**Background**

Clubs that ride veteran bicycles finish many of their runs after dark, and their members want a tail lamp that suits the machine and really burns. We need a bicycle oil lamp that shows a red light to the rear. It will be sold through cycle shops, 30,000 a year.

**Goals**

- Burn at least 6 hours on one filling. Lamp oil goes at 4 to 6 ml an hour on the flat woven wick that shops stock, 8 x 1.5 mm.
- Show a red window at least 38 mm across, in a bright surround at least 75 mm across that also catches the eye by day.
- Stay lit at 25 km/h, in side wind and rain, and over jolts of 5 g, without damage.
- Let the rider set the flame with the lamp shut.
- Open at least 90 degrees for a match. Lighting and refilling need no tools, no more than 15 N, and no removal of the lamp from the bicycle.
- Spill no oil when tipped over.

**Constraints**

- It fits the bicycle's upright flat lamp blade, 19 to 22 mm wide and 3 mm thick, and stays on against a pull of 20 N, even when the blade is oily.
- Shut and mounted, it stays within 135 mm high, 95 mm wide and 130 mm deep, whatever the road does to it.
- Mass: 450 g at most, filled.
- It lives with rain, road dirt, oil and its own heat.
- Works cost: 8 euros at most.
- The maker builds sheet-metal lanterns. It has no foundry or glassworks, and hand work must stay simple bench work.

# The design

**What the road and the oil ask for**

Six hours at 6 ml an hour is 36 ml, so I plan a filling of 46 ml, about 37 g. The dry lamp comes to 365 g, so it rides at about 402 g. Some 50 g of that sits on the blade side of any springing, which leaves 0.35 kg to be cushioned. At 5 g that is 0.35 x 9.81 x 5 = 17 N. The other loads come from hands: 20 N pulling the lamp off its blade, and pushes on an open door.

**Keeping the flame upright over bumps**

A rigid bracket passes every jolt to the flame. A single sprung arm is simple, but an arm that turns 41 degrees also tilts the flame 41 degrees. I use two equal links of 3 mm wire on pivots 45 mm apart, so the lamp moves without tilting. The pivots of each link are 39 mm apart, and 41 degrees of swing gives 24 mm of vertical travel. The lamp also moves 13 mm fore and aft, and this is where the depth limit bites: a mounted lamp measures about 104 mm at its upper stop and 117 mm on a full bump.

A torsion spring of 1.8 mm wire, with about six turns at 7.2 mm mean diameter, gives 13 N mm a degree. Full travel winds it to 41 x 13 = 533 N mm, which is 14 N on the 39 mm horizontal arm. The filled lamp rides 3 to 4 mm below its upper stop. A steady 5 g therefore leaves about 3 N for the lower stop.

**Holding an oily blade**

The maker has no foundry, so the socket is folded from 1.2 mm sheet. Its slot is 22.4 x 4.4 mm. A bowed leaf inside steadies any blade in the range, and an M3 thumb screw presses that leaf on the blade. About 300 N from the screw, at a friction of 0.1 on two faces, holds 60 N.

**Oil that cannot slop**

Free oil would run out of a tipped lamp, so cotton wadding fills the whole tank, which is 52 x 60 mm and 25 mm high. It takes up 49 ml and weighs 4 g. The fibres themselves fill 3 ml of that, which leaves 46 ml for oil. A tank of 61 x 72 mm would be easier to pour into, but it would take some 30 ml more than the same wadding holds, and free oil can weep from the vent and catch fire. The smaller tank has less skin to shed the burner's heat. About 4 W reach the tank. At 10 W/m²K its 84 cm² of skin then run some 47 degrees above still air, against 34 for the larger tank's 116 cm². So I estimate that its oil runs 13 degrees warmer, and its heat is to be measured against the oil's flash point.

A fixed tank would have to be filled inside the hot lantern, under the flame. Instead the tank hangs from a carrier plate that slides out to the rear in two runners. A sprung vee draws it home, and a tongue on the shut door blocks its way out. Undoing a knurled nut lifts out the burner, and the neck, 18 mm in bore, is then the filler. A flat on the burner fits a straight side in the tank's hole. The nut can be tightened as far as it likes, and the spindle still points at its slot in the lantern wall.

Two toothed wheels grip the wick through a window in its tube. Their knob stands at 38.5 to 41 mm from the middle, outside the 30 mm half-width of the tank and inside the 42.5 mm of the bezel.

**Air in, wind out**

At 6 ml an hour the flame needs about 17 cm³ of air a second. Through six 3.5 mm holes, 58 mm² in all, that is 0.3 m/s, and the spindle's slot adds more.

A hole in the roof would let rain onto the wick. Instead an arched baffle covers the flame and is open only at front and back. The gas turns there into two bulges of the hood and leaves sideways through its open ends, while the arch's closed sides face the side wind. The ridge tops out at about 118 mm.

**A red window and a bright surround**

The glass is a bought 48 mm ruby lens with a clear opening of 42 mm behind it. The bezel flares to 85 mm. A screwed lens ring would need a large thread in 0.4 mm brass. A wire ring sprung into a rolled groove needs none, and comes out by its prong.

The reflector has a radius of 40 mm, so its focus lies 20 mm in front of it, in the plane of the wick.

**A door that passes the knob**

A hinge close to the wall would swing the bezel's rim into the knob. The pin therefore stands 10.5 mm out from the wall, on a leaf of the hinge plate, and the door opens 125 degrees. A straight spring leaf reaches forward from the back wall and snaps through a slot in the door.

**Metal, press tools and price**

A brass body would look well, but the cost aim rules it out. Brass is kept for bright pieces, the burner and its neck; the rest is mostly low-carbon steel, enamelled with black paint. At 30,000 a year press tools pay:

- **Walls, door, carrier, brackets and wick tube:** progressive dies, with holes kept away from the bends.
- **Tank shells:** drawn from 0.4 mm steel with open, sloping walls, tinned and soldered.
- **Bezel:** drawn twice with an anneal between, polished and plated.
- **Neck, nut and burner base:** turned brass, because they carry threads and sealing faces.
- **Links, lens ring and spring:** formed wire.

Nothing above the flame is soft soldered; the hood and baffle are spot welded. Lens, wick, wadding, screws, rivets and the spring's pin are bought.

**Order of assembly**

1. Put the spring on its pin, add links and webs, and fold the socket round the foot plate.
2. Weld hinge plate, baffle and hood to the body. Rivet on the body plate and both catches while the lantern is empty.
3. Close the eyes round the links, then enamel lantern and bracket together.
4. Fit grip spring, thumb screw, badge and reflector.
5. Swage the bezel into the door; add washer, lens and ring.
6. Solder the tank and pack its wadding through the neck. Build the burner and screw it in.
7. Slide in the tank, hang the door, drop in the pin. Upset the pin's foot with the door open and the tank drawn.

**Check against the brief**

- **Six hours:** to be tested. By sum it is 46 / 6 = 7.7 hours at the fastest burn, but the wadding must take up the 46 ml and give 36 ml of it back to the wick.
- **Window and surround:** met, 42 mm against 38 and 85 mm against 75; the lens ring's prong, a 1.6 mm wire, reaches about 5 mm into the window.
- **Wind, speed and rain:** to be tested.
- **5 g jolts:** to be tested. The link just reaches its lower stop, which I estimate begins to yield at about 18 N on the lamp. A hand leaning on it with 25 N may bend it. A stiffer spring would spare the stop but shake the flame more, so the foot plate's ears must be stronger: 18 N is barely above a jolt's 17 N.
- **Flame set while shut:** missed as yet. The knob sets the flame with the lamp shut, but it has no end stop, so a careless rider can wind the burning wick out and start a fire. Before release it needs a stop that still lets the wick be raised as it burns away. A clip on the wick's tail is not enough: it would let a new wick stand about 15 mm out of its tube, and a plain wick from the shop comes without one. A stop that follows the wear of any shop wick has still to be worked out, and the model has none.
- **Opening:** met, 125 degrees against 90. The open door's stop is light: I estimate that it springs back from 6 N at the rim and is bent for good by 12 N. A hand may use 15 N, so its tab needs more strength.
- **No tools, 15 N:** no tools are needed; both catches are estimated at 6 to 12 N, to be tested, as is the burner nut.
- **Refilling on the bicycle:** met; the tank slides out.
- **No spill:** to be tested. The wadding fills the tank, so the only free oil is what stands in the neck after filling, up to 2.5 ml. It must be poured off before the burner goes in, as it can weep from the 1 mm vent when the lamp is laid down, and can catch fire. Riders may forget, so the vent still needs a trap for it. Before release the tank must be laid down brimful in test, both cold and warm from burning.
- **Blade:** the size is met, with 22.4 x 4 mm of room for 22 x 3; the 20 N pull is to be tested, against 60 N by sum.
- **Size:** met, about 118 x 85 x 117 mm at full travel, against 135 x 95 x 130.
- **Mass:** met, 402 g filled, against 450.
- **Own heat:** missed by sum, and to be measured. On a still 20 °C evening the oil reaches 67 °C by sum, and kerosene can flash at 38 °C. Less heat must pass from burner to tank.
- **Rain, dirt and oil:** to be tested; the links' eyes, where paint rubs off, and the blackened lens ring need better rust protection.
- **Maker's means:** met; nothing is cast, the glass is bought, and hand work is folding, riveting and soldering.
- **Works cost:** not costed; the sum against 8 euros is still to be done. Steel for the body, pressed parts, two identical links and bought standard pieces serve it.

design.py (build123d, millimetres) builds the pieces and their assembly, and ends with product, the parts list, where each made piece names the folder of its shop programs. Its other words: bodies: what moves as one, the first standing still; joins: how the copies of a body hold; joints: a tree, each at 0 in the pose drawn; after: joints that move first; holds_by: the pair that keeps a setting, or hand, or load; lifted: off the floor for this move; stops: copies that meet at the end of a range; loops: pins that close a linkage; couples: gears, screws, belts and cables; springs: their two ends; order: each copy with the way it comes from, and how far; show: about six seconds of the product at work; comes_out: pulls right out; bends: pressed aside as the other moves; in_place: wound, tied or threaded where it sits; yearly: how many are made in a year; spec: the ratings, loads, sizes and flows of such a product. Part 1 of 2:

FILE: design.py
"""Bicycle oil lamp. The lens faces +x, and heights are taken from the foot of the tank."""

from math import copysign, cos, radians, sin, sqrt, tan

from build123d import *


THIN, SHEET, PLATE, DOOR_T, MOUNT_T, FOOT_T, LEAF = 0.4, 0.5, 0.8, 1, 1.2, 1.5, 0.4  # sheet gauges
LEAF_R, PRELOAD = 4 * LEAF, 0.3  # leaf springs: bend radius, and how far they press
SOLDER_GAP, RIVET_PLAY, EYE_PLAY = 0.05, 0.1, 0.2
AXIS_Z = 60  # lens, flame and reflector
STANDING, HANGING = (Align.CENTER, Align.CENTER, Align.MIN), (Align.CENTER, Align.CENTER, Align.MAX)

# Tank
TANK_X, TANK_D, TANK_W, TANK_H, TANK_R = 1, 52, 60, 25, 15
SEAM_Z, SEAM_H, SEAM_OUT = 10.5, 3, 1.8
FLOOR_IN, FLOOR_R, DOME_IN, DOME_R, CROWN_IN = 6.5, 6, 5, 9, 13.5
WADDING_H, WADDING_DOME = 11, 13
CARRIER_Z, CARRIER_W, BOSS_D, LOCK_W = 27.5, 50.4, 26, 12

# Body and baffle
BODY_D, BODY_W = 42, 50
FRONT, SIDE = BODY_D / 2, BODY_W / 2
WALL_Z0, WALL_Z1, FLANGE_W = 30.2, 83, 8
SHOULDER_Z, SHOULDER_Y, FOLD_L = 84.2, 17.5, 38.8
RUNNER_LIP, RUNNER_APEX, RUNNER_SLOPE = 2.5, 3.1, 30
PANEL_L, PANEL_H, PANEL_R, PANEL_Z, PANEL_RISE = 23, 29, 2, 58.5, 1
AIR_D, AIR_PITCH, AIR_COUNT, AIR_Z = 3.5, 9.5, 4, 32.5
ARCH_FOOT_Y, ARCH_Y, ARCH_TOP_Y, ARCH_Z, ARCH_R = 22, 15.5, 11.5, 107.5, 13.5

# Hood and badge
RIDGE_Z, RIDGE_W, RIDGE_R, COVE_X, COVE_R = 118, 72, 1.6, 8, 18
BULGE_X, BULGE_Z, BULGE_R, ROOF_SLOPE, UNDER_SLOPE = 15, 101.5, 10, 6, 31
WAIST_Z, WAIST_W, WAIST_R = 88, 43, 6
HOOD_FRONT_Z, HOOD_BACK_Z = 71, 76
BADGE_W, BADGE_H, BADGE_TILT, BADGE_RIM = 41, 17.5, 18, 0.4
BADGE_TAB, BADGE_SPAN, BADGE_FOLD = 3, 42.4, 1.6
BADGE_R, BADGE_PLACE = BULGE_R + PLATE, Location((BULGE_X, 0, BULGE_Z), (0, 90 - BADGE_TILT, 0))

# Door, bezel and optics
DOOR_Z0, DOOR_R, DOOR_EDGE, DOOR_OPEN = 29.2, 25, 24.2, 125
PIN_D, PIN_HEAD_D, PIN_HEAD_H = 2, 3.2, 0.8
KNUCKLE_L, DOOR_KNUCKLE_L, KNUCKLE_R, KNUCKLE_CURL = 6, 3.5, (PIN_D + EYE_PLAY) / 2, 290
HINGE_X, HINGE_Y, HINGE_Z0, HINGE_Z1, HINGE_ROOM = FRONT - KNUCKLE_R, 35.5, 47, 83, 2.6
HINGE_PLATE_L, HINGE_PLATE_Z, STOP_ROOM, STOP_L, STOP_BEND = 31, 40.8, 4.5, 6, 43
BEZEL_D, BEZEL_H, THROAT_R, FLARE_R, RIM_R, RIM_CURL = 85, 15.5, 24.25, 10, 1, 270
LIGHT_R, SWAGE_R, GROOVE_ROOM = 21, 22.5, 0.3
LENS_D, LENS_EDGE, LENS_SAG, LENS_WASHER_T = 48, 2, 3, 0.5
RING_WIRE, RING_GAP, PRONG = 1.6, 16, 8
LENS_Z = THIN + LENS_WASHER_T
RING_R, RING_Z = 23.9, LENS_Z + LENS_EDGE + RING_WIRE / 2
MIRROR_D, MIRROR_R, MIRROR_FLAT, MIRROR_SCREW_L = 39, 40, 7, 4

# Catches
CATCH_T, CATCH_W, CATCH_RIVET, CATCH_RIVETS_Y, CATCH_RIVET_Z = 0.8, 6.2, 2, (6.5, 12.5), 45.5
CATCH_R = 4 * CATCH_T
DOOR_CATCH_Y, DOOR_CATCH_Z, KNEE, KNEE_ANGLE, LEAD_IN, DOOR_SLOT_W = -20.8, 37.5, 3.4, 40, 45, 5.3
RAMP, NOSE, CATCH_ROOM = 5.4, 3.5, 0.7
TANK_CATCH_Y, DETENT_X, DETENT_Z, DETENT_H, DETENT_L = 18.6, 8.7, 25.5, 5.5, 9.7

# Neck, burner and wick raiser
THREAD_D, THREAD_PITCH, RELIEF = 24, 1, 1.8  # M24 x 1
NECK_D, NECK_BORE, NECK_H, WASHER_BORE, WASHER_T, SQUEEZE = 21, 18, 5.2, 17.3, 1, 0.2
NUT_D, NUT_DEPTH, NUT_ROOF = 28, 5, 2
COLLAR_D, COLLAR_H, PLUG_D, PLUG_L, KEY_X, KEY_L = 22.6, 1, NECK_BORE - EYE_PLAY, 10.8, -7.4, 5
SPIGOT_D, WELL_D, WELL_DEPTH, SUMP_D, SUMP_FLOOR = 19, 16, 1.5, 13, 1.5
CRIMP_Z, CRIMP_W, CRIMP_DEPTH = 3.4, 1.2, 0.5
VENT_D, VENT_X, CAP_H, CAP_R = 1, -4.5, 9, 3
WICK_W, WICK_T, WICK_Z, WICK_L, WICK_PLAY = 8, 1.5, 5, 48, 0.3  # flat wick, 8 x 1.5
TUBE_T, TUBE_L, WINDOW = 0.3, 30, (5.2, 6)
WHEEL_D, WHEEL_T, WHEEL_Y, TEETH, TOOTH_H, BITE = 7, 0.8, 1.9, 9, 0.9, 0.7
SPINDLE_D, SPINDLE_Z, SPINDLE_Y0, TIGHT = 2.5, 39, -11.5, 0.05
KNOB_D, KNOB_T, KNOB_Y, FLUTES, FLUTE_H = 12, 2.5, 38.5, 16, 0.3
NECK_Z = TANK_H + PLATE
BURNER_Z = NECK_Z + NECK_H + WASHER_T - SQUEEZE
WELL_H = SPINDLE_Z - SPINDLE_D / 2 - BURNER_Z
TUBE_W, TUBE_D = WICK_W + WICK_PLAY + 2 * TUBE_T, WICK_T + WICK_PLAY + 2 * TUBE_T
SPINDLE_X, SPINDLE_L = WICK_T / 2 + WHEEL_D / 2 - BITE, KNOB_Y + KNOB_T - SPINDLE_Y0

# Bracket
LINK_WIRE, LINK_W, LINK_BEND, LINK_DROP, LINK_L, LINK_SLOPE = 3, 42, 3, 7.5, 34, 41
PIVOT_Z, PIVOT_SPAN, EYE_W, EYE_CURL = 39, 45, 35.6, 295
PLATE_RIVET, PLATE_RIVET_Z, ARBOR_D, ARBOR_L = 2.5, 73, 2.5, 24
SCREW_D, SCREW_PITCH, TAP_COLLAR = 3, 0.5, 1.1  # M3 in drawn collars
THUMB_L, THUMB_D, THUMB_H, THUMB_GROOVES = 8, 12, 2.5, 34  # DIN 653 M3 x 8
WEB_FROM, WEB_TO, WEB_HOLLOW, WEB_CURL = 13.5, 31.5, 3, 250
FOOT_W, EAR_H, EAR_L, COIL_ROOM, COIL_NOTCH = 30, 5.5, 6, 15, 5
SOCKET_Z, SOCKET_H, FOLD_Z, FOLD_H, FOLD_W = 21.5, 48, 18, 29, 6
BLADE_W, BLADE_T = 22, 3  # the flat lamp blade of a bicycle, 19 to 22 x 3
SLOT_W, SLOT_D, GRIP_W, GRIP_EAR_W, GRIP_R = BLADE_W + 0.4, BLADE_T + 1.4, 20.4, 10, 30
COIL_WIRE, COIL_R, COIL_PITCH, COIL_TURNS = 1.8, 3.6, 1.9, 6
COIL_LEANS, COIL_FEET = (28, 9), (6, 9)  # the legs on foot plate and web
COIL_ANGLE = 360 * COIL_TURNS + 90 - LINK_SLOPE + sum(COIL_LEANS)
COIL_L, COIL_RING = COIL_PITCH * COIL_ANGLE / 360, 1.04 * COIL_WIRE
PIVOT_R = (LINK_WIRE + EYE_PLAY) / 2
ARBOR_SHIFT = PIVOT_R - ARBOR_D / 2  # the spring holds its pin against the front of the eyes
COIL_SHIFT = ARBOR_SHIFT + COIL_R - COIL_RING / 2 - ARBOR_D / 2  # its legs push it forward against its pin, out of the blade's way
LOWER_PIVOT = Vector(-FRONT - MOUNT_T - PIVOT_R, 0, PIVOT_Z)
UPPER_PIVOT = LOWER_PIVOT + (0, 0, PIVOT_SPAN)
LINK_END = Vector(0, 0, -LINK_DROP) + Vector(-LINK_L, 0, 0).rotate(Axis.Y, -LINK_SLOPE)


def sheet(t, *corners, start=None, end=None):
    """Section of bent sheet. Corners of its middle line: (u, v, inside radius). Curls at start and end: (angle, inside radius[, straight tail])."""
    points = [Vector(corner[:2]) for corner in corners]
    with BuildSketch() as section:
        with BuildLine():
            at = points[0]
            for before, corner, after, (*_, r) in zip(points, points[1:], points[2:], corners[1:]):
                back, on = (before - corner).normalized(), (after - corner).normalized()
                reach = (r + t / 2) / tan(radians(back.get_angle(on) / 2))
                Line(at, corner + back * reach)
                TangentArc(corner + back * reach, at := corner + on * reach, tangent=-back)
            Line(at, points[-1])
            for curl, tip, before in ((start, points[0], points[1]), (end, points[-1], points[-2])):
                if curl:
                    arc = JernArc(tip, tip - before, curl[1] + t / 2, curl[0])
                    if sum(curl[2:]):
                        Line(arc @ 1, arc @ 1 + (arc % 1) * curl[2])
        trace(line_width=t)
    return section.sketch


def curl(angle, r, t, closed, tail=0):
    """A curl that is closed after fitting; until then it stands open at a right angle."""
    return (angle, r, tail) if closed else (copysign(90, angle), r, tail + radians(abs(angle) - 90) * (r + t / 2))


def both_sides(*corners):
    """The corners, then their mirror images across u = 0."""
    return [*corners, *[(-u, *rest) for u, *rest in reversed(corners) if u]]


def wire(path, d):
    with BuildPart() as part:
        with BuildSketch(Plane(path @ 0, z_dir=path % 0)):
            Circle(d / 2)
        sweep(path=path)
    return part.part


def emboss(plane, top, rise, t):
    """A flat top pressed out of the sheet, with walls at 45 degrees: what to add, and the hollow behind it."""
    with BuildPart() as part:
        with BuildSketch(plane):
            add(top)
            offset(amount=rise)
        extrude(amount=rise, taper=45)
    return part.part, part.part.moved(Location(-t * plane.z_dir))


def washer(outer, inner, t):
    with BuildPart() as part:
        with BuildSketch():
            Circle(outer / 2)
            Circle(inner / 2, mode=Mode.SUBTRACT)
        extrude(amount=t)
    return part.part


def tapped_collar(plane, t):
    """A collar drawn out of the sheet's face, round a thread."""
    return plane * washer(SCREW_D + t, SCREW_D, TAP_COLLAR)


def pan(section):
    """A tank shell: the section, with u = 0 at the seam, runs round the tank's outline, and a flat closes the middle."""
    inner = section.edges().sort_by(Axis.X)[0].bounding_box()
    with BuildSketch() as outline:
        RectangleRounded(TANK_D, TANK_W, TANK_R)
    with BuildPart() as part:
        with BuildSketch(Plane.XZ):
            with Locations((TANK_D / 2, 0)):
                add(section)
        sweep(path=outline.wire())
        with BuildSketch(Plane.XY.offset(inner.min.Y)):
            RectangleRounded(TANK_D - 2 * CROWN_IN, TANK_W - 2 * CROWN_IN, TANK_R - CROWN_IN)
        extrude(amount=inner.size.Y)
    return part.part


def tank_top_line():
    crown, ledge = TANK_H - THIN / 2, SEAM_Z + SEAM_H
    return [(-CROWN_IN, crown), (-DOME_IN, crown, DOME_R), (-SEAM_OUT - THIN / 2, ledge + 0.6, 2 * THIN), (-THIN / 2, ledge, 2 * THIN), (-THIN / 2, SEAM_Z)]


def tank_bottom_line():  # its lip is soldered inside the top's skirt
    lip = -1.5 * THIN - SOLDER_GAP
    return [(-CROWN_IN, THIN / 2), (-FLOOR_IN, THIN / 2, FLOOR_R), (lip - SEAM_OUT, SEAM_Z - 0.6, 2 * THIN), (lip, SEAM_Z, 2 * THIN), (lip, SEAM_Z + SEAM_H - 0.6)]


def filler_hole():  # its straight side keys the burner
    with BuildSketch() as hole:
        with Locations((-TANK_X, 0)):
            Circle(NECK_BORE / 2)
        with Locations((KEY_X - EYE_PLAY / 2 - TANK_X, 0)):
            Rectangle(NECK_BORE, NECK_BORE, align=(Align.MAX, Align.CENTER), mode=Mode.SUBTRACT)
    return hole.sketch


def make_tank_top():
    with BuildPart() as part:
        add(pan(sheet(THIN, *tank_top_line())))
        extrude(filler_hole(), TANK_H, mode=Mode.SUBTRACT)
    return part.part


def make_tank_bottom():
    return pan(sheet(THIN, *tank_bottom_line()))


def make_wadding():  # loose cotton round the wick; it fills the tank, so that the tank takes no more oil than the cotton holds
    with BuildPart() as part:
        with BuildSketch(Plane.XY.offset(THIN)):
            RectangleRounded(TANK_D - 2 * FLOOR_IN, TANK_W - 2 * FLOOR_IN, TANK_R - FLOOR_IN)
        extrude(amount=WADDING_H, taper=-22)
        with BuildSketch(Plane.XY.offset(THIN + WADDING_H)):
            RectangleRounded(TANK_D - DOME_IN, TANK_W - DOME_IN, TANK_R - DOME_IN / 2)
        extrude(amount=WADDING_DOME, taper=18)
        for end in (0, -1):
            fillet(part.faces().sort_by(Axis.Z)[end].edges(), FLOOR_R)
        # a hollow for the burner's plug
        with BuildSketch(Plane.XY.offset(BURNER_Z - PLUG_L)):
            with Locations((-TANK_X, 0)):
                Circle(NECK_BORE / 2)
        extrude(amount=PLUG_L, mode=Mode.SUBTRACT)
        with BuildSketch():
            with Locations((-TANK_X, 0)):
                SlotOverall(WICK_W, WICK_T, rotation=90)
        extrude(amount=TANK_H, mode=Mode.SUBTRACT)
    return part.part


def make_carrier():  # slides in the runners; its hem is the bead under the door; z = 0 is its underside
    with BuildPart() as part:
        with BuildSketch(Plane.XZ):
            add(sheet(PLATE, (SHEET - FRONT, PLATE / 2), (FRONT - SHEET, PLATE / 2), end=(-180, PLATE / 2, PLATE)))
        extrude(amount=CARRIER_W / 2, both=True)
        # the hem gives way to the tongue of the door
        with Locations((FRONT - SHEET, 0, 0)):
            Box(BODY_D, LOCK_W + 2, BODY_D, align=(Align.MIN, Align.CENTER, Align.CENTER), mode=Mode.SUBTRACT)
        Box(2 * FRONT, LOCK_W + 2, 3 * PLATE, align=HANGING, mode=Mode.SUBTRACT)
        # the boss that stands on the tank, and the window for the catch
        with BuildSketch(mode=Mode.PRIVATE) as top:
            Circle(BOSS_D / 2)
        boss, hollow = emboss(-Plane.XY, top.sketch, CARRIER_Z - TANK_H, PLATE)
        add(boss)
        add(hollow, mode=Mode.SUBTRACT)
        Hole(NECK_D / 2 + SOLDER_GAP)
        with BuildSketch():
            with Locations((DETENT_X + DETENT_Z - CARRIER_Z - PLATE + (PRELOAD - CATCH_T / 2) * sqrt(2), TANK_CATCH_Y)):
                RectangleRounded(DETENT_L, CATCH_W + 1, PLATE / 2, align=(Align.MIN, Align.CENTER))
        extrude(amount=PLATE, mode=Mode.SUBTRACT)
    return part.part


def make_neck():  # the filler, M24 x 1 outside; its foot stands in the carrier's hole; z = 0 is its shoulder
    with BuildPart() as part:
        Cylinder(THREAD_D / 2, NECK_H, align=STANDING)
        chamfer(part.edges().sort_by(Axis.Z)[-1], THREAD_PITCH / 2)
        Cylinder(NECK_D / 2, PLATE, align=HANGING)
        Hole(NECK_BORE / 2)
    return part.part


def make_burner_nut():  # knurled union nut, captive under the cap: it squeezes the washer while the keyed burner stands still; z = 0 is under its roof
    with BuildPart() as part:
        with Locations((0, 0, NUT_ROOF)):
            Cylinder(NUT_D / 2, NUT_ROOF + NUT_DEPTH, align=HANGING)
        Hole((SPIGOT_D + EYE_PLAY) / 2)
        Cylinder(THREAD_D / 2, NUT_DEPTH, align=HANGING, mode=Mode.SUBTRACT)
        Cylinder((THREAD_D + EYE_PLAY) / 2, RELIEF, align=HANGING, mode=Mode.SUBTRACT)
    return part.part


def make_burner_washer():  # stretched onto the plug, so that it comes out with the burner
    return washer(COLLAR_D, WASHER_BORE, WASHER_T)


def make_burner_base():  # plug, collar, a groove for the cap and a well for the wheels; z = 0 is under the collar
    r, root = SPIGOT_D / 2, SPIGOT_D / 2 - CRIMP_DEPTH
    with BuildPart() as part:
        with BuildSketch(Plane.XZ):
            Polygon((0, -PLUG_L), (PLUG_D / 2, -PLUG_L), (PLUG_D / 2, 0), (COLLAR_D / 2, 0), (COLLAR_D / 2, COLLAR_H), (r, COLLAR_H), (r, CRIMP_Z), (root, CRIMP_Z),
                    (root, CRIMP_Z + CRIMP_W), (r, CRIMP_Z + CRIMP_W), (r, WELL_H), (0, WELL_H), align=None)
        revolve()
        with Locations((0, 0, WELL_H)):
            CounterBoreHole(SUMP_D / 2, WELL_D / 2, WELL_DEPTH, WELL_H + PLUG_L - SUMP_FLOOR)
        # the flat that points the spindle at the body's slot
        with Locations((KEY_X, 0, -PLUG_L)):
            Box(PLUG_D, PLUG_D, KEY_L, align=(Align.MAX, Align.CENTER, Align.MIN), mode=Mode.SUBTRACT)
        with BuildSketch():
            SlotOverall(TUBE_W + 2 * SOLDER_GAP, TUBE_D + 2 * SOLDER_GAP, rotation=90)
            with Locations((VENT_X, 0)):
                Circle(VENT_D / 2)
        extrude(amount=-PLUG_L, mode=Mode.SUBTRACT)
    return part.part


def cap_line(closed=False):
    r, top = (SPIGOT_D + SHEET) / 2, CAP_H - SHEET / 2
    return [(0, top), (r, top, CAP_R), *([(r, CRIMP_W - 0.2, SHEET / 2), (r - CRIMP_DEPTH, 0.15)] if closed else [(r, 0)])]


def make_burner_cap(closed=True):  # crimped into the base's groove, without solder; its notches hold the spindle down on the base
    with BuildPart() as part:
        with BuildSketch(Plane.XZ):
            add(sheet(SHEET, *cap_line(closed)))
        revolve()
        with BuildSketch():
            SlotOverall(TUBE_W + EYE_PLAY, TUBE_D + EYE_PLAY, rotation=90)
        extrude(amount=CAP_H, mode=Mode.SUBTRACT)
        with BuildSketch(Plane.XZ):
            with Locations((SPINDLE_X, 0)):
                SlotCenterToCenter(2 * (SPINDLE_Z - BURNER_Z - CRIMP_Z), SPINDLE_D + EYE_PLAY, rotation=90)
        extrude(amount=COLLAR_D, both=True, mode=Mode.SUBTRACT)
    return part.part


def make_wick_tube():  # folded flat, with a window for the wheels
    x, y, r = (TUBE_D - TUBE_T) / 2, (TUBE_W - TUBE_D) / 2, TUBE_D / 2 - TUBE_T
    with BuildPart() as part:
        with BuildSketch():
            add(sheet(TUBE_T, (x, -y), (x, y), start=(-180, r, y - SOLDER_GAP), end=(180, r, y - SOLDER_GAP)))
        extrude(amount=TUBE_L)
        with BuildSketch(Plane.YZ):
            with Locations((0, SPINDLE_Z - BURNER_Z + PLUG_L)):
                RectangleRounded(*WINDOW, TUBE_T)
        extrude(amount=TUBE_D, mode=Mode.SUBTRACT)
    return part.part


def make_wick():
    with BuildPart() as part:
        with BuildSketch():
            SlotOverall(WICK_W, WICK_T, rotation=90)
        extrude(amount=WICK_L)
    return part.part


def make_spindle():  # knurled under the wheels and the knob
    with BuildPart() as part:
        Cylinder(SPINDLE_D / 2, SPINDLE_L, align=STANDING)
    return part.part


def notched_disc(d, t, count, depth, notch_r=1):
    with BuildPart() as part:
        with BuildSketch():
            Circle(d / 2)
            with PolarLocations(d / 2 - depth + notch_r, count, start_angle=180 / count):
                Circle(notch_r, mode=Mode.SUBTRACT)
            Circle((SPINDLE_D - TIGHT) / 2, mode=Mode.SUBTRACT)
        extrude(amount=t)
    return part.part


def make_wick_wheel():
    return notched_disc(WHEEL_D, WHEEL_T, TEETH, TOOTH_H)


def make_knob():  # stands out past the tank
    return notched_disc(KNOB_D, KNOB_T, FLUTES, FLUTE_H)


def raised_panel(y, t):
    with BuildSketch() as top:
        RectangleRounded(PANEL_L, PANEL_H, PANEL_R)
    return emboss(Plane((0, y, PANEL_Z), x_dir=(1, 0, 0), z_dir=(0, y, 0)), top.sketch, PANEL_RISE, t)


def back_holes(screw):  # for the reflector's screw, the body plate's rivet and the rivets of both catches
    with BuildSketch() as holes:
        with Locations((0, AXIS_Z)):
            Circle(screw / 2)
        with Locations((0, PLATE_RIVET_Z)):
            Circle((PLATE_RIVET + RIVET_PLAY) / 2)
        with Locations(*both_sides(*[(y, CATCH_RIVET_Z) for y in CATCH_RIVETS_Y])):
            Circle((CATCH_RIVET + RIVET_PLAY) / 2)
    return holes.sketch

def make_body():
    x, y, lip = FRONT - SHEET / 2, SIDE - SHEET / 2, CARRIER_Z - SHEET / 2
    with BuildPart() as part:
        # back, sides and front flanges
        with BuildSketch(Plane.XY.offset(WALL_Z0)):
            add(sheet(SHEET, (x, FLANGE_W - SIDE), (x, -y, SHEET), (-x, -y, SHEET), (-x, y, SHEET), (x, y, SHEET), (x, SIDE - FLANGE_W)))
        extrude(amount=WALL_Z1 - WALL_Z0)
        # each side ends in a runner below and a shoulder above
        with BuildSketch(Plane.YZ):
            apex = SIDE + RUNNER_APEX
            add(sheet(SHEET, (SIDE - RUNNER_LIP, lip), (apex, lip, SHEET), (y, lip + (apex - y) * tan(radians(RUNNER_SLOPE)), SHEET),
                      (y, SHOULDER_Z, 2 * SHEET), (SHOULDER_Y, SHOULDER_Z + y - SHOULDER_Y)))
            mirror(about=Plane.YZ)
        extrude(amount=FOLD_L / 2, both=True)
        panel, hollow = raised_panel(-SIDE, SHEET)
        add(panel)
        add(hollow, mode=Mode.SUBTRACT)
        # air holes
        air_holes = [(AIR_PITCH * (n - (AIR_COUNT - 1) / 2), AIR_Z) for n in range(AIR_COUNT)]
        with BuildSketch(Plane.XZ):
            with Locations(*air_holes):
                Circle(AIR_D / 2)
        extrude(amount=BODY_W, mode=Mode.SUBTRACT)
        # far side: the spindle's slot takes the place of two air holes
        with BuildSketch(Plane.XZ):
            with Locations(*air_holes[:2]):
                Circle(AIR_D / 2)
            with Locations((FRONT, SPINDLE_Z)):
                SlotCenterToCenter(2 * (FRONT - SPINDLE_X + 2), SPINDLE_D + 0.8)
        extrude(amount=-BODY_W, mode=Mode.SUBTRACT)
        # the flanges clear the bezel's swage, and the door catch rests in a notch
        with BuildSketch(Plane.YZ):
            with Locations((0, AXIS_Z)):
                Circle(SWAGE_R + THIN)
            with Locations((DOOR_CATCH_Y - CATCH_T / 2 - CATCH_ROOM, DOOR_CATCH_Z)):
                RectangleRounded(FLANGE_W, CATCH_W + 1, SHEET / 2, align=(Align.MIN, Align.CENTER))
        extrude(amount=FRONT, mode=Mode.SUBTRACT)
        # the back reaches down to stop the carrier, and has the rivet holes
        with BuildSketch(Plane.YZ.offset(-FRONT)):
            with Locations((0, WALL_Z0)):
                RectangleRounded(BODY_W - 4, 2 * (WALL_Z0 - lip), 1)
        extrude(amount=SHEET)
        extrude(Plane.YZ * back_holes(SCREW_D + 0.4), -FRONT, mode=Mode.SUBTRACT)
    return part.part

def make_hinge_plate():  # on the far side, with that side's raised panel; its leaf holds the hinge so far out that the knob passes the open door
    x, y = HINGE_X - KNUCKLE_R - DOOR_T / 2, SIDE + DOOR_T / 2
    with BuildPart() as part:
        with BuildSketch(Plane.XY.offset(HINGE_Z0)):
            add(sheet(DOOR_T, (0, y), (x, y, DOOR_T), (x, HINGE_Y), end=(-KNUCKLE_CURL, KNUCKLE_R)))
        extrude(amount=HINGE_Z1 - HINGE_Z0)
        with Locations((HINGE_X, HINGE_Y, (HINGE_Z0 + HINGE_Z1) / 2)):
            Box(2 * STOP_ROOM, 2 * STOP_ROOM, HINGE_Z1 - HINGE_Z0 - 2 * KNUCKLE_L, mode=Mode.SUBTRACT)
        with BuildSketch(Plane.XZ.offset(-SIDE)):
            with Locations((0, HINGE_PLATE_Z)):
                RectangleRounded(HINGE_PLATE_L, HINGE_Z1 - HINGE_PLATE_Z, PANEL_R, align=(Align.CENTER, Align.MIN))
        extrude(amount=-DOOR_T)
        panel, hollow = raised_panel(SIDE + DOOR_T, DOOR_T)
        add(panel)
        add(hollow, mode=Mode.SUBTRACT)
    return part.part


def make_baffle():  # arches over the flame, open toward the hood's bulges; its feet lie under the shoulders
    under = SHOULDER_Z + SIDE - SHEET / 2 - SHEET * sqrt(2)
    with BuildPart() as part:
        with BuildSketch(Plane.YZ):
            add(sheet(SHEET, *both_sides((ARCH_FOOT_Y, under - ARCH_FOOT_Y), (ARCH_Y, under - ARCH_Y, 4 * SHEET), (ARCH_TOP_Y, ARCH_Z, ARCH_R))))
        extrude(amount=FOLD_L / 2, both=True)
    return part.part


def make_hood():
    foot, lap, turn = FRONT - SHEET - PLATE, SIDE - 2 * SHEET - 0.2, 90 - ROOF_SLOPE + UNDER_SLOPE
    x, z, _ = Vector(BULGE_X, BULGE_Z) + Vector(BULGE_R / cos(radians(turn / 2)), 0).rotate(Axis.Z, turn / 2 - UNDER_SLOPE)
    waist, cove = (foot, z - (x - foot) / tan(radians(UNDER_SLOPE))), (COVE_X, z + (x - COVE_X) * tan(radians(ROOF_SLOPE)))
    with BuildLine(Plane.XZ) as inside:
        FilletPolyline(*both_sides((foot, HOOD_FRONT_Z), waist, (x, z), cove, (0, RIDGE_Z)), radius=[WAIST_R, BULGE_R, COVE_R, RIDGE_R, COVE_R, BULGE_R, WAIST_R])
    with BuildPart() as outline:
        with BuildSketch(Plane.YZ):
            Polygon(*both_sides((lap, HOOD_FRONT_Z), (lap, WALL_Z1), (WAIST_W / 2, WALL_Z1 + lap - WAIST_W / 2), (WAIST_W / 2, WAIST_Z), (RIDGE_W / 2, RIDGE_Z)), align=None)
        extrude(amount=BODY_D, both=True)
    skin = Shell.extrude(inside.wire().moved(Pos(0, -RIDGE_W, 0)), (0, 2 * RIDGE_W, 0)) & outline.part
    with BuildPart() as part:
        add(Solid.thicken(Shell(skin.faces()), PLATE))
        # the front foot clears the bezel, the back foot the rivets, and two slots take the badge's tabs
        with BuildSketch(Plane.YZ):
            with Locations((0, AXIS_Z)):
                Circle(SWAGE_R + THIN)
        extrude(amount=FRONT, mode=Mode.SUBTRACT)
        with Locations((-FRONT, 0, HOOD_BACK_Z)):
            Box(BODY_D, BODY_W, HOOD_BACK_Z, align=HANGING, mode=Mode.SUBTRACT)
        with BuildSketch(Plane(BADGE_PLACE)):
            with GridLocations(0, BADGE_SPAN - 2 * THIN, 1, 2):
                Rectangle(BADGE_TAB + THIN, 3 * THIN)
        extrude(amount=2 * BADGE_R, mode=Mode.SUBTRACT)
    return part.part


def badge_oval(inset, r):
    """The badge's full oval, wrapped round the hood's bulge at radius r."""
    full = lambda v: v * (1.25 - 0.25 * v * v)
    turns = [radians(a) for a in range(0, 360, 10)]
    points = [Vector(0, (BADGE_W / 2 - inset) * sin(a), r).rotate(Axis.Y, (BADGE_H / 2 - inset) * full(cos(a)) / radians(BADGE_R)) for a in turns]
    return Edge.make_spline(points, periodic=True, parameters=list(range(len(points) + 1)))


def badge_skin(t):
    """All that lies under the badge's back (t = 0) or its face: the hood's bulge and the raised rim."""
    rim = [(0.3 - t / 4, -0.2), (1.4 - t / 4, BADGE_RIM), (1.8 + t / 4, BADGE_RIM), (2.9 + t / 4, -0.2)]
    ovals = [badge_oval(inset, BADGE_R + t + rise) for inset, rise in rim]
    with BuildPart() as part:
        Cylinder(BADGE_R + t, BADGE_SPAN - 2 * THIN + 2 * t, rotation=(90, 0, 0))
        fillet(part.edges().filter_by(GeomType.CIRCLE), THIN + t)
        add(Solid(Shell([Face.make_surface_from_curves(a, b) for a, b in zip(ovals, ovals[1:] + ovals[:1])])).fix())
    return part.part


def make_badge(folded=True):  # origin on the axis of the hood's bulge
    oval = badge_oval(0, BADGE_R + THIN)
    with BuildPart() as part:
        add(badge_skin(THIN))
        add(badge_skin(0), mode=Mode.SUBTRACT)
        with BuildSketch():
            with BuildLine():
                Spline([tuple(oval @ (n / 48))[:2] for n in range(48)], periodic=True)
            make_face()
            Rectangle(BADGE_TAB, BADGE_SPAN + 1)
        extrude(amount=2 * BADGE_R, mode=Mode.INTERSECT)
        # two tabs go through the hood and are folded over inside
        if folded:
            with BuildSketch(*[Plane.XZ.offset(y) for y in (-BADGE_SPAN / 2, BADGE_SPAN / 2 - BADGE_FOLD - THIN)]):
                Circle(BULGE_R)
                Rectangle(BADGE_TAB, BADGE_R, align=(Align.CENTER, Align.MIN), mode=Mode.INTERSECT)
            extrude(amount=BADGE_FOLD + THIN)
        Cylinder(BULGE_R - THIN - (0 if folded else BADGE_FOLD), 2 * BADGE_SPAN, rotation=(90, 0, 0), mode=Mode.SUBTRACT)
    return part.part


def make_door():  # behind the bezel, hinged on the far side
    x, low, high = FRONT + DOOR_T / 2, HINGE_Z0 + KNUCKLE_L, HINGE_Z1 - KNUCKLE_L - EYE_PLAY
    root, flank = (x, HINGE_Y - HINGE_ROOM), DOOR_T * tan(radians(KNEE_ANGLE)) + (CATCH_T / 2 - PRELOAD) / cos(radians(KNEE_ANGLE))
    with BuildPart() as part:
        with BuildSketch(Plane.YZ.offset(FRONT)):
            with Locations((0, AXIS_Z)):
                Circle(DOOR_R)
                Rectangle(SIDE, DOOR_R, align=Align.MIN)
            Rectangle(BODY_W, 2 * AXIS_Z)
            with Locations((0, DOOR_Z0)):
                Rectangle(2 * DOOR_EDGE, RIDGE_Z, align=(Align.CENTER, Align.MIN), mode=Mode.INTERSECT)
            # the tongue stands in front of the carrier and locks the tank in; the wing carries the hinge
            with Locations((0, DOOR_Z0)):
                RectangleRounded(LOCK_W, 2 * (DOOR_Z0 - TANK_H - 1), DOOR_T)
            with Locations((0, low)):
                Rectangle(root[1], high - low, align=Align.MIN)
            with Locations((0, AXIS_Z)):
                Circle(LIGHT_R + 1.5 * THIN, mode=Mode.SUBTRACT)
            with Locations((DOOR_CATCH_Y - flank, DOOR_CATCH_Z)):
                RectangleRounded(DOOR_SLOT_W, CATCH_W + 1.6, DOOR_T / 2, align=(Align.MIN, Align.CENTER), mode=Mode.SUBTRACT)
        extrude(amount=DOOR_T)
        # two knuckles, and between them the tab that stops the open door on the hinge plate
        with BuildSketch(*[Plane.XY.offset(z) for z in (low, high - DOOR_KNUCKLE_L)]):
            add(sheet(DOOR_T, root, (x, HINGE_Y), end=(KNUCKLE_CURL, KNUCKLE_R)))
        extrude(amount=DOOR_KNUCKLE_L)
        with BuildSketch(Plane.XY.offset((low + high) / 2)):
            add(sheet(DOOR_T, root, (x, HINGE_Y), end=(STOP_BEND, KNUCKLE_R, STOP_L)))
        extrude(amount=(high - low) / 2 - DOOR_KNUCKLE_L - 1.2 * DOOR_T, both=True)
    return part.part


def make_hinge_pin():  # headed; it drops in past the hood, and its foot is upset with the door open and the tank drawn
    with BuildPart() as part:
        Cylinder(PIN_D / 2, HINGE_Z1 - HINGE_Z0, align=STANDING)
        with Locations((0, 0, -PIN_HEAD_H), (0, 0, HINGE_Z1 - HINGE_Z0)):
            Cylinder(PIN_HEAD_D / 2, PIN_HEAD_H, align=STANDING)
    return part.part


def bezel_line():
    """From the swage behind the door: collar, lens seat, a vee groove for the ring, throat, flare and the root of the rolled rim."""
    h, seat, throat = THIN / 2, THROAT_R + THIN / 2, THROAT_R + 0.02
    vee, drop = RING_R + (RING_WIRE / 2 + h + GROOVE_ROOM / 2) * sqrt(2), GROOVE_ROOM / sqrt(2)
    z = RING_Z - drop
    return [(SWAGE_R, -DOOR_T - h), (LIGHT_R + h, -DOOR_T - h, h), (LIGHT_R + h, h, h), (seat, h, THIN), (seat, z - vee + seat, THIN), (vee, z, RING_WIRE / 2),
            (throat, z + vee - throat, 0.5), (seat + 2, RING_Z + 4.9, FLARE_R), (BEZEL_D / 2 - 3, BEZEL_H - 1.8, 2 * THIN), (BEZEL_D / 2 - 2.5, BEZEL_H - 0.9)]


def make_bezel():  # z = 0 lies on the door
    with BuildPart() as part:
        with BuildSketch(Plane.XZ):
            add(sheet(THIN, *bezel_line(), end=(-RIM_CURL, RIM_R)))
        revolve()
    return part.part


def make_lens_washer():  # keeps the glass off the metal
    return washer(LENS_D - 0.5, 2 * LIGHT_R, LENS_WASHER_T)


def make_lens():  # flat outside; convex toward the flame
    boss = LIGHT_R - 0.5
    with BuildPart() as part:
        with BuildSketch(Plane.XZ):
            with BuildLine():
                Polyline((boss, 0), (LENS_D / 2, 0), (LENS_D / 2, LENS_EDGE), (0, LENS_EDGE), (0, -LENS_SAG))
                TangentArc((0, -LENS_SAG), (boss, 0), tangent=(1, 0))
            make_face()
        revolve()
    return part.part


def lens_ring_path():
    with BuildLine() as path:
        hoop = CenterArc((0, 0), RING_R, 90 - RING_GAP, 1.5 * RING_GAP - 360)
        bend = JernArc(hoop @ 1, hoop % 1, 2 * RING_WIRE, -100)
        Line(bend @ 1, bend @ 1 + (bend % 1) * (PRONG - 2 * RING_WIRE))
    return path.wire()


def make_lens_ring():  # springs outward against the groove's front flank, which wedges it onto the lens; pulled out by its prong
    return wire(lens_ring_path(), RING_WIRE)


def reflector_section(d=MIRROR_D):
    centre = THIN + sqrt(MIRROR_R**2 - MIRROR_FLAT**2 / 4)
    with BuildSketch() as section:
        with Locations((0, centre)):
            Circle(MIRROR_R + THIN)
        Rectangle(d / 2, MIRROR_R / 2, align=Align.MIN, mode=Mode.INTERSECT)
        with BuildSketch(mode=Mode.SUBTRACT):
            with Locations((0, centre)):
                Circle(MIRROR_R)
            with Locations((0, THIN)):
                Rectangle(MIRROR_R, MIRROR_R, align=Align.MIN, mode=Mode.INTERSECT)
    return section.sketch


def make_reflector():  # the flame stands at its focus
    with BuildPart() as part:
        with BuildSketch(Plane.XZ):
            add(reflector_section())
        revolve()
        Hole((SCREW_D + EYE_PLAY) / 2)
    return part.part


def catch_foot(y0, y1, z0):  # lies on the back wall
    with BuildPart() as part:
        with BuildSketch(Plane.YZ.offset(SHEET - FRONT)):
            with Locations(((y0 + y1) / 2, z0)):
                RectangleRounded(y1 - y0, CATCH_RIVET_Z + 2 * CATCH_RIVET - z0, CATCH_T, align=(Align.CENTER, Align.MIN))
            add(back_holes(SCREW_D), mode=Mode.SUBTRACT)
        extrude(amount=CATCH_T)
    return part.part


def door_catch_line():
    crest = Vector(FRONT + KNEE / tan(radians(KNEE_ANGLE)), DOOR_CATCH_Y - KNEE)
    x, tip = SHEET + CATCH_T / 2 - FRONT, crest + Vector(1 / tan(radians(LEAD_IN)), 1) * RAMP
    return [(x, -CATCH_RIVETS_Y[1]), (x, DOOR_CATCH_Y, CATCH_R), (FRONT, DOOR_CATCH_Y, CATCH_R), (crest.X, crest.Y, CATCH_R), (tip.X, tip.Y)]


def make_door_catch():  # a straight leaf in line with the pull; its knee springs out in front of the door, behind the bezel
    with BuildPart() as part:
        with BuildSketch(Plane.XY.offset(DOOR_CATCH_Z)):
            add(sheet(CATCH_T, *door_catch_line()))
        extrude(amount=CATCH_W / 2, both=True)
        # its sloped nose finds the slot of a door that sags in its hinge, and clears the bezel
        chamfer(part.edges().group_by(Axis.Z)[-1].sort_by(Axis.X)[-1], NOSE)
        add(catch_foot(DOOR_CATCH_Y + CATCH_R + CATCH_T / 2, 2 * CATCH_RIVET - CATCH_RIVETS_Y[0], DOOR_CATCH_Z - CATCH_W / 2))
    return part.part


def tank_catch_line():
    x, arm = SHEET + CATCH_T / 2 - FRONT, DETENT_Z + DETENT_H
    return [(x, CATCH_RIVET_Z), (x, arm, CATCH_R), (DETENT_X - DETENT_H, arm, CATCH_R), (DETENT_X, DETENT_Z, CATCH_R), (DETENT_X + 10.5, DETENT_Z + 5.6)]


def make_tank_catch():  # its vee drops into the carrier's window and draws the tank home
    with BuildPart() as part:
        with BuildSketch(Plane.XZ.offset(-TANK_CATCH_Y)):
            add(sheet(CATCH_T, *tank_catch_line()))
        extrude(amount=CATCH_W / 2, both=True)
        add(catch_foot(CATCH_RIVETS_Y[0] - 2 * CATCH_RIVET, TANK_CATCH_Y + CATCH_W / 2, CATCH_RIVET_Z - 2 * CATCH_RIVET))
    return part.part


def make_body_plate(closed=True):  # origin on the lower pivot; the upper link rests on its wings
    x = PIVOT_R + MOUNT_T / 2
    with BuildPart() as part:
        with BuildSketch(Plane.XZ):
            add(sheet(MOUNT_T, (x, 0), (x, PIVOT_SPAN), start=curl(-EYE_CURL, PIVOT_R, MOUNT_T, closed), end=curl(EYE_CURL, PIVOT_R, MOUNT_T, closed)))
        extrude(amount=EYE_W / 2, both=True)
        with BuildSketch(Plane.YZ.offset(PIVOT_R)):
            with Locations((0, PIVOT_SPAN - LINK_DROP + 1)):
                RectangleRounded(LINK_W + LINK_WIRE, LINK_DROP, 1)
        extrude(amount=MOUNT_T)
        extrude(Plane.YZ * Pos(0, -PIVOT_Z) * back_holes(SCREW_D), 2 * x, mode=Mode.SUBTRACT)
        add(tapped_collar(Plane((PIVOT_R, 0, AXIS_Z - PIVOT_Z), z_dir=(-1, 0, 0)), MOUNT_T))
    return part.part


def link_path():
    x, y, z = LINK_END.X, LINK_W / 2, LINK_END.Z
    half = [(x, ARBOR_L / 2 + EYE_PLAY, z), (x, y, z), (0, y, -LINK_DROP), (0, y, 0)]
    with BuildLine() as path:
        FilletPolyline(*half, *[(x, -y, z) for x, y, z in reversed(half)], radius=LINK_BEND)
    return path.wire()


def make_link():  # origin on the lamp's pivot; at the socket its ends leave room for the spring's pin, and the web keeps them from spreading
    return wire(link_path(), LINK_WIRE)


def make_spring_pin():  # goes straight through the coil, and lies in the foot plate's upper eyes between the link's ends
    with BuildPart() as part:
        Cylinder(ARBOR_D / 2, ARBOR_L, align=STANDING)
        chamfer(part.edges().filter_by(GeomType.CIRCLE), 0.3)
    return part.part


def make_web(closed=True):  # origin on the socket's pivot, x along the link
    r, y = LINK_WIRE / 2, LINK_W / 2
    with BuildPart() as part:
        with BuildSketch(Plane.YZ.offset(WEB_FROM)):
            add(sheet(PLATE, (-y, r + PLATE / 2), (y, r + PLATE / 2), start=curl(WEB_CURL, r, PLATE, closed), end=curl(-WEB_CURL, r, PLATE, closed)))
        extrude(amount=WEB_TO - WEB_FROM)
        with BuildSketch():
            with BuildLine():
                edge = ThreePointArc((WEB_FROM, r - y), (WEB_FROM + WEB_HOLLOW, 0), (WEB_FROM, y - r))
                Line(edge @ 0, edge @ 1)
            make_face()
        extrude(amount=LINK_WIRE, mode=Mode.SUBTRACT)
    return part.part


def make_foot_plate(closed=True):  # origin on the lower pivot; its gusseted ears stop the upper link on a bump
    x, y, ear_z = -PIVOT_R - FOOT_T / 2, LINK_W / 2, PIVOT_SPAN - LINK_WIRE / 2
    root, waist = (y - 1.5 * FOOT_T, ear_z - EAR_H), (FOLD_Z - FOLD_H / 2 - 0.3, FOLD_Z + FOLD_H / 2 + 0.3)
    with BuildPart() as part:
        with BuildSketch(Plane.XZ):
            add(sheet(FOOT_T, (x, 0), (x, PIVOT_SPAN), start=curl(EYE_CURL, PIVOT_R, FOOT_T, closed), end=curl(-EYE_CURL, PIVOT_R, FOOT_T, closed)))
        extrude(amount=y, both=True)
        # eyes, a waist for the socket's folds, gussets, and a notch at each end; the upper one takes the spring's coil
        with BuildSketch(Plane.YZ):
            Polygon(*both_sides((EYE_W / 2, -LINK_L), (EYE_W / 2, waist[0]), (FOOT_W / 2, waist[0]), (FOOT_W / 2, waist[1]), root,
                                (EYE_W / 2, root[1]), (EYE_W / 2, 2 * PIVOT_SPAN)), align=None)
            with Locations((0, 2 * PIVOT_SPAN - COIL_NOTCH), (0, -PIVOT_SPAN + FOOT_T)):
                RectangleRounded(COIL_ROOM, 2 * PIVOT_SPAN, FOOT_T / 2, mode=Mode.SUBTRACT)
        extrude(amount=PIVOT_SPAN, both=True, mode=Mode.INTERSECT)
        with BuildSketch(Plane.XY.offset(ear_z)):
            add(sheet(FOOT_T, (EAR_L, -y), (x, -y, FOOT_T), (x, y, FOOT_T), (EAR_L, y)))
            Rectangle(LINK_L, COIL_ROOM + 2 * FOOT_T, mode=Mode.SUBTRACT)
        extrude(amount=-EAR_H)
        fillet(part.edges().filter_by(Axis.Y).filter_by(lambda e: (e.center() - Vector(EAR_L, e.center().Y, root[1])).length < 0.01), EAR_H - 1)
    return part.part


def make_socket(closed=True):  # takes the blade; its edges are folded round the foot plate, whose back is x = 0
    x, y, back = -MOUNT_T / 2, (SLOT_W + MOUNT_T) / 2, -SLOT_D - MOUNT_T / 2
    channel = [(x, -FOOT_W / 2), (x, -y, PLATE), (back, -y, PLATE), (back, y, PLATE), (x, y, PLATE), (x, FOOT_W / 2)]
    with BuildPart() as part:
        with BuildSketch():
            add(sheet(MOUNT_T, *channel))
        extrude(amount=SOCKET_H / 2, both=True)
        with BuildSketch(Plane.XY.offset(FOLD_Z - SOCKET_Z)):
            add(sheet(MOUNT_T, *channel, start=curl(180, FOOT_T / 2, MOUNT_T, closed, FOLD_W), end=curl(-180, FOOT_T / 2, MOUNT_T, closed, FOLD_W)))
        extrude(amount=FOLD_H / 2, both=True)
        # the thread for the clamp screw
        with Locations(Plane.YZ):
            Hole(SCREW_D / 2)
        add(tapped_collar(Plane((-SLOT_D - MOUNT_T, 0, 0), z_dir=(-1, 0, 0)), MOUNT_T))
    return part.part


def make_clamp_screw():  # presses the grip spring on the blade with about 300 N; without a blade it stands run in to the spring
    with BuildPart() as part:
        Cylinder(THUMB_D / 2, THUMB_H, align=STANDING)
        chamfer(part.edges().filter_by(GeomType.CIRCLE), 0.3)
        with PolarLocations(THUMB_D / 2, THUMB_GROOVES):
            Box(0.6, 0.6, THUMB_H, rotation=(0, 0, 45), align=STANDING, mode=Mode.SUBTRACT)
        Cylinder(SCREW_D / 2, THUMB_L, align=HANGING)
    return part.part


def make_grip_spring():  # bowed across the socket, with an ear over each end of its back; steadies the lamp on the blade with about 28 N and is the screw's pad
    end, heel, crest = SOCKET_H / 2 + LEAF_R, -SLOT_D - PRELOAD / 2, 0.5
    with BuildPart() as part:
        with BuildSketch(Plane.XZ):
            add(sheet(LEAF, (heel - 3, -end), (heel, -end, LEAF_R), (crest, 0, GRIP_R), (heel, end, LEAF_R), (heel - 3, end)))
        extrude(amount=GRIP_W, both=True)
        with BuildSketch(Plane.YZ):
            RectangleRounded(GRIP_W, SOCKET_H - 3, 2)
            Rectangle(GRIP_EAR_W, 2 * SOCKET_H)
        extrude(amount=2 * SLOT_D, both=True, mode=Mode.INTERSECT)
    return part.part

def spring_leg(end):
    """From the coil outward: the leg leans in until it meets foot plate (end 0) or web (end 1), and then lies flat on it."""
    lean, face, hand = COIL_LEANS[end], (PIVOT_R + COIL_SHIFT, LINK_WIRE / 2 + COIL_SHIFT * sin(radians(LINK_SLOPE)))[end], (-1, 1)[end]
    with BuildLine() as path:
        leg = Line((COIL_R, 0), (COIL_R, hand * (COIL_R * (2 * cos(radians(lean)) - 1) - face + COIL_WIRE / 2) / sin(radians(lean))))
        knee = JernArc(leg @ 1, leg % 1, COIL_R, -hand * lean)
        Line(knee @ 1, knee @ 1 + (knee % 1) * COIL_FEET[end])
    return path.wire().moved(Location((0, 0, end * COIL_L), (0, 0, end * COIL_ANGLE)))


def make_suspension_spring():
    with BuildPart() as part:
        with BuildSketch(Plane.XZ):
            with Locations((COIL_R, COIL_L / 2)):
                Rectangle(COIL_RING, COIL_L + COIL_RING)
        revolve()
        add([wire(spring_leg(end), COIL_WIRE) for end in (0, 1)])
    return part.part


def rivet(d, grip):  # as set
    r, h = 0.875 * d, 0.6 * d
    with BuildPart() as part:
        with BuildSketch(Plane.XZ):
            with BuildLine():
                Polyline((r, 0), (d / 2, 0), (d / 2, -grip), (r, -grip))
                TangentArc((0, h), (r, 0), tangent=(1, 0))
                TangentArc((0, -grip - h), (r, -grip), tangent=(1, 0))
                Line((0, h), (0, -grip - h))
            make_face()
        revolve()
    return part.part


def make_reflector_screw():  # ISO 7045
    with BuildPart() as part:
        Cylinder(2.8, 2.4, align=STANDING)
        fillet(part.edges().sort_by(Axis.Z)[-1], 1.2)
        with Locations((0, 0, 1)), PolarLocations(0, 2, angular_range=180):
            Box(3, 0.7, 2, align=STANDING, mode=Mode.SUBTRACT)
        Cylinder(SCREW_D / 2, MIRROR_SCREW_L, align=HANGING)
    return part.part


def forward(x, y=0, z=AXIS_Z):
    return Plane((x, y, z), x_dir=(0, 1, 0), z_dir=(1, 0, 0)).location

def on_spindle(y):
    return Plane((SPINDLE_X, y, SPINDLE_Z), x_dir=(-1, 0, 0), z_dir=(0, 1, 0)).location


SOCKET_AT = LOWER_PIVOT + LINK_END + (-PIVOT_R - FOOT_T, 0, SOCKET_Z)
CLAMP_AT = SOCKET_AT - (LEAF + THUMB_L, 0, 0)
SPRING_PLACE = Plane(UPPER_PIVOT + LINK_END + (COIL_SHIFT, -COIL_L / 2, 0), x_dir=Vector(-1, 0, 0).rotate(Axis.Y, -COIL_LEANS[0]), z_dir=(0, 1, 0)).location

if __name__ == "__main__":
    link, web, wheel, back, face = make_link(), make_web(), make_wick_wheel(), SHEET - FRONT, FRONT + DOOR_T
    catch_rivet = rivet(CATCH_RIVET, CATCH_T + SHEET + MOUNT_T)
    assembly = Compound(children=[
        Location() * make_body(),  # Body-1
        Location() * make_hinge_plate(),  # Hinge plate-1
        Location() * make_baffle(),  # Baffle-1
        Location() * make_hood(),  # Hood-1
        BADGE_PLACE * make_badge(),  # Badge-1
        forward(back) * make_reflector(),  # Reflector-1
        forward(back + THIN) * make_reflector_screw(),  # Reflector screw-1
        Location() * make_tank_catch(),  # Tank catch-1
        Location() * make_door_catch(),  # Door catch-1
        *[forward(back + CATCH_T, side * y, CATCH_RIVET_Z) * catch_rivet for side in (1, -1) for y in CATCH_RIVETS_Y],  # Catch rivet
        Location() * make_door(),  # Door-1
        Pos(HINGE_X, HINGE_Y, HINGE_Z0) * make_hinge_pin(),  # Hinge pin-1
        forward(face) * make_bezel(),  # Bezel-1
        forward(face + THIN) * make_lens_washer(),  # Lens washer-1
        forward(face + LENS_Z) * make_lens(),  # Lens-1
        forward(face + RING_Z) * make_lens_ring(),  # Lens ring-1
        Pos(TANK_X, 0, 0) * make_tank_top(),  # Tank top-1
        Pos(TANK_X, 0, 0) * make_tank_bottom(),  # Tank bottom-1
        Pos(TANK_X, 0, 0) * make_wadding(),  # Wadding-1
        Pos(0, 0, CARRIER_Z) * make_carrier(),  # Carrier-1
        Pos(0, 0, NECK_Z) * make_neck(),  # Neck-1
        Pos(0, 0, NECK_Z + NECK_H - SQUEEZE / 2) * make_burner_washer(),  # Burner washer-1
        Pos(0, 0, BURNER_Z) * make_burner_base(),  # Burner base-1
        Pos(0, 0, BURNER_Z + COLLAR_H) * make_burner_nut(),  # Burner nut-1
        Pos(0, 0, BURNER_Z + CRIMP_Z) * make_burner_cap(),  # Burner cap-1
        Pos(0, 0, BURNER_Z - PLUG_L) * make_wick_tube(),  # Wick tube-1
        Pos(0, 0, WICK_Z) * make_wick(),  # Wick-1
        on_spindle(SPINDLE_Y0) * make_spindle(),  # Spindle-1
        *[on_spindle(y - WHEEL_T / 2) * wheel for y in (-WHEEL_Y, WHEEL_Y)],  # Wick wheel
        on_spindle(KNOB_Y) * make_knob(),  # Knob-1
        Pos(LOWER_PIVOT) * make_body_plate(),  # Body plate-1
        forward(back, 0, PLATE_RIVET_Z) * rivet(PLATE_RIVET, SHEET + MOUNT_T),  # Plate rivet-1
        *[Pos(pivot) * link for pivot in (UPPER_PIVOT, LOWER_PIVOT)],  # Link
        *[Location(pivot + LINK_END, (0, -LINK_SLOPE, 0)) * web for pivot in (UPPER_PIVOT, LOWER_PIVOT)],  # Web
        Pos(LOWER_PIVOT + LINK_END) * make_foot_plate(),  # Foot plate-1
        Pos(SOCKET_AT) * make_socket(),  # Socket-1
        Pos(SOCKET_AT) * make_grip_spring(),  # Grip spring-1
        Location(CLAMP_AT, (0, -90, 0)) * make_clamp_screw(),  # Clamp screw-1
        Location(UPPER_PIVOT + LINK_END + (ARBOR_SHIFT, ARBOR_L / 2, 0), (90, 0, 0)) * make_spring_pin(),  # Spring pin-1
        SPRING_PLACE * make_suspension_spring(),  # Suspension spring-1
    ])

STEEL, MILD_STEEL, BRASS, BAR_BRASS, STRIP, MUSIC_WIRE = "steel DC01", "mild steel S235", "brass C260", "brass C360", "stainless spring steel 301", "spring steel"
BLACK = "black paint"
AHEAD, BEHIND, FAR, NEAR, ABOVE, BELOW = (1, 0, 0), (-1, 0, 0), (0, 1, 0), (0, -1, 0), (0, 0, 1), (0, 0, -1)
TANK_OUT, WEB_UP = 95, Vector(ABOVE).rotate(Axis.Y, -LINK_SLOPE)


def made(name, material, finish, **more):
    return {name: {"folder": name.lower().replace(" ", "_"), "material": material, "finish": finish, **more}}


def thread(male, start, end, d=THREAD_D, pitch=THREAD_PITCH):
    return [{"male": male, "d": d, "pitch": pitch, "from": start, "to": end}]


def put(copies, way=None, travel=0):
    return {"put": copies.split(", "), **({"from": way, "travel": travel} if travel else {})}


product = {
    "name": "Bicycle oil lamp",
    "yearly": 30000,
    "pieces": {
        **made("Body", STEEL, BLACK),
        **made("Hinge plate", STEEL, BLACK),
        **made("Baffle", STEEL, BLACK),
        **made("Hood", STEEL, BLACK),
        **made("Badge", BRASS, "nickel", set=True),
        **made("Reflector", BRASS, "polished nickel"),
        **made("Tank catch", STRIP, BLACK, flexible=True),
        **made("Door", STEEL, BLACK),
        **made("Hinge pin", "cold-heading steel C10C", "nickel", set=True),
        **made("Door catch", STRIP, BLACK, flexible=True),
        **made("Bezel", BRASS, "polished nickel", set=True),
        **made("Lens washer", "silicone", "#500808 rubber"),
        **made("Lens ring", MUSIC_WIRE, "blackened steel", flexible=True),
        **made("Tank top", STEEL, BLACK),  # tinned on both sides
        **made("Tank bottom", STEEL, BLACK),  # tinned on both sides
        **made("Carrier", STEEL, BLACK),
        **made("Neck", BAR_BRASS, "brass", threads=thread(True, (0, 0, 0), (0, 0, NECK_H))),
        **made("Burner nut", BAR_BRASS, "brass", threads=thread(False, (0, 0, -NUT_DEPTH), (0, 0, -RELIEF))),
        **made("Burner washer", "cork", "cork"),
        **made("Burner base", BAR_BRASS, "brass"),
        **made("Burner cap", BRASS, "brass", set=True),
        **made("Wick tube", BRASS, "brass"),
        **made("Spindle", BRASS, "brass"),
        **made("Wick wheel", BRASS, "brass"),
        **made("Knob", BRASS, "brass"),
        **made("Body plate", STEEL, BLACK, set=True,
               threads=thread(False, (PIVOT_R + MOUNT_T, 0, AXIS_Z - PIVOT_Z), (PIVOT_R - TAP_COLLAR, 0, AXIS_Z - PIVOT_Z), SCREW_D, SCREW_PITCH)),
        **made("Link", MILD_STEEL, BLACK),
        **made("Web", STEEL, BLACK, set=True),
        **made("Foot plate", MILD_STEEL, BLACK, set=True),
        **made("Socket", STEEL, BLACK, set=True, threads=thread(False, (-SLOT_D, 0, 0), (-SLOT_D - MOUNT_T - TAP_COLLAR, 0, 0), SCREW_D, SCREW_PITCH)),
        **made("Grip spring", STRIP, "stainless steel", flexible=True),
        **made("Suspension spring", MUSIC_WIRE, BLACK),
        "Lens": {"bought": f"pressed lamp lens {LENS_D} mm, plano-convex, ruby glass", "material": "glass", "finish": "#d00010 glass", "grams": 14},
        "Wick": {"bought": f"flat woven cotton wick {WICK_W} x {WICK_T}", "material": "fabric", "finish": "white fabric", "grams": 0.4},
        "Wadding": {"bought": "cotton wadding, loose fill", "material": "felt", "finish": "white felt", "grams": 4},
        "Clamp screw": {"bought": f"knurled thumb screw M{SCREW_D} x {THUMB_L}, low, head {THUMB_D} x {THUMB_H}", "material": "stainless steel 303", "finish": "stainless steel",
                        "grams": 2.5, "threads": thread(True, (0, 0, 0), (0, 0, -THUMB_L), SCREW_D, SCREW_PITCH)},
        "Spring pin": {"bought": f"ISO2338 {ARBOR_D}x{ARBOR_L}"},
        "Reflector screw": {"bought": f"ISO7045 M{SCREW_D}x{MIRROR_SCREW_L}"},
        "Plate rivet": {"bought": f"RIVET {PLATE_RIVET}x{SHEET + MOUNT_T:g}"},
        "Catch rivet": {"bought": f"RIVET {CATCH_RIVET}x{CATCH_T + SHEET + MOUNT_T:g}"},
    },
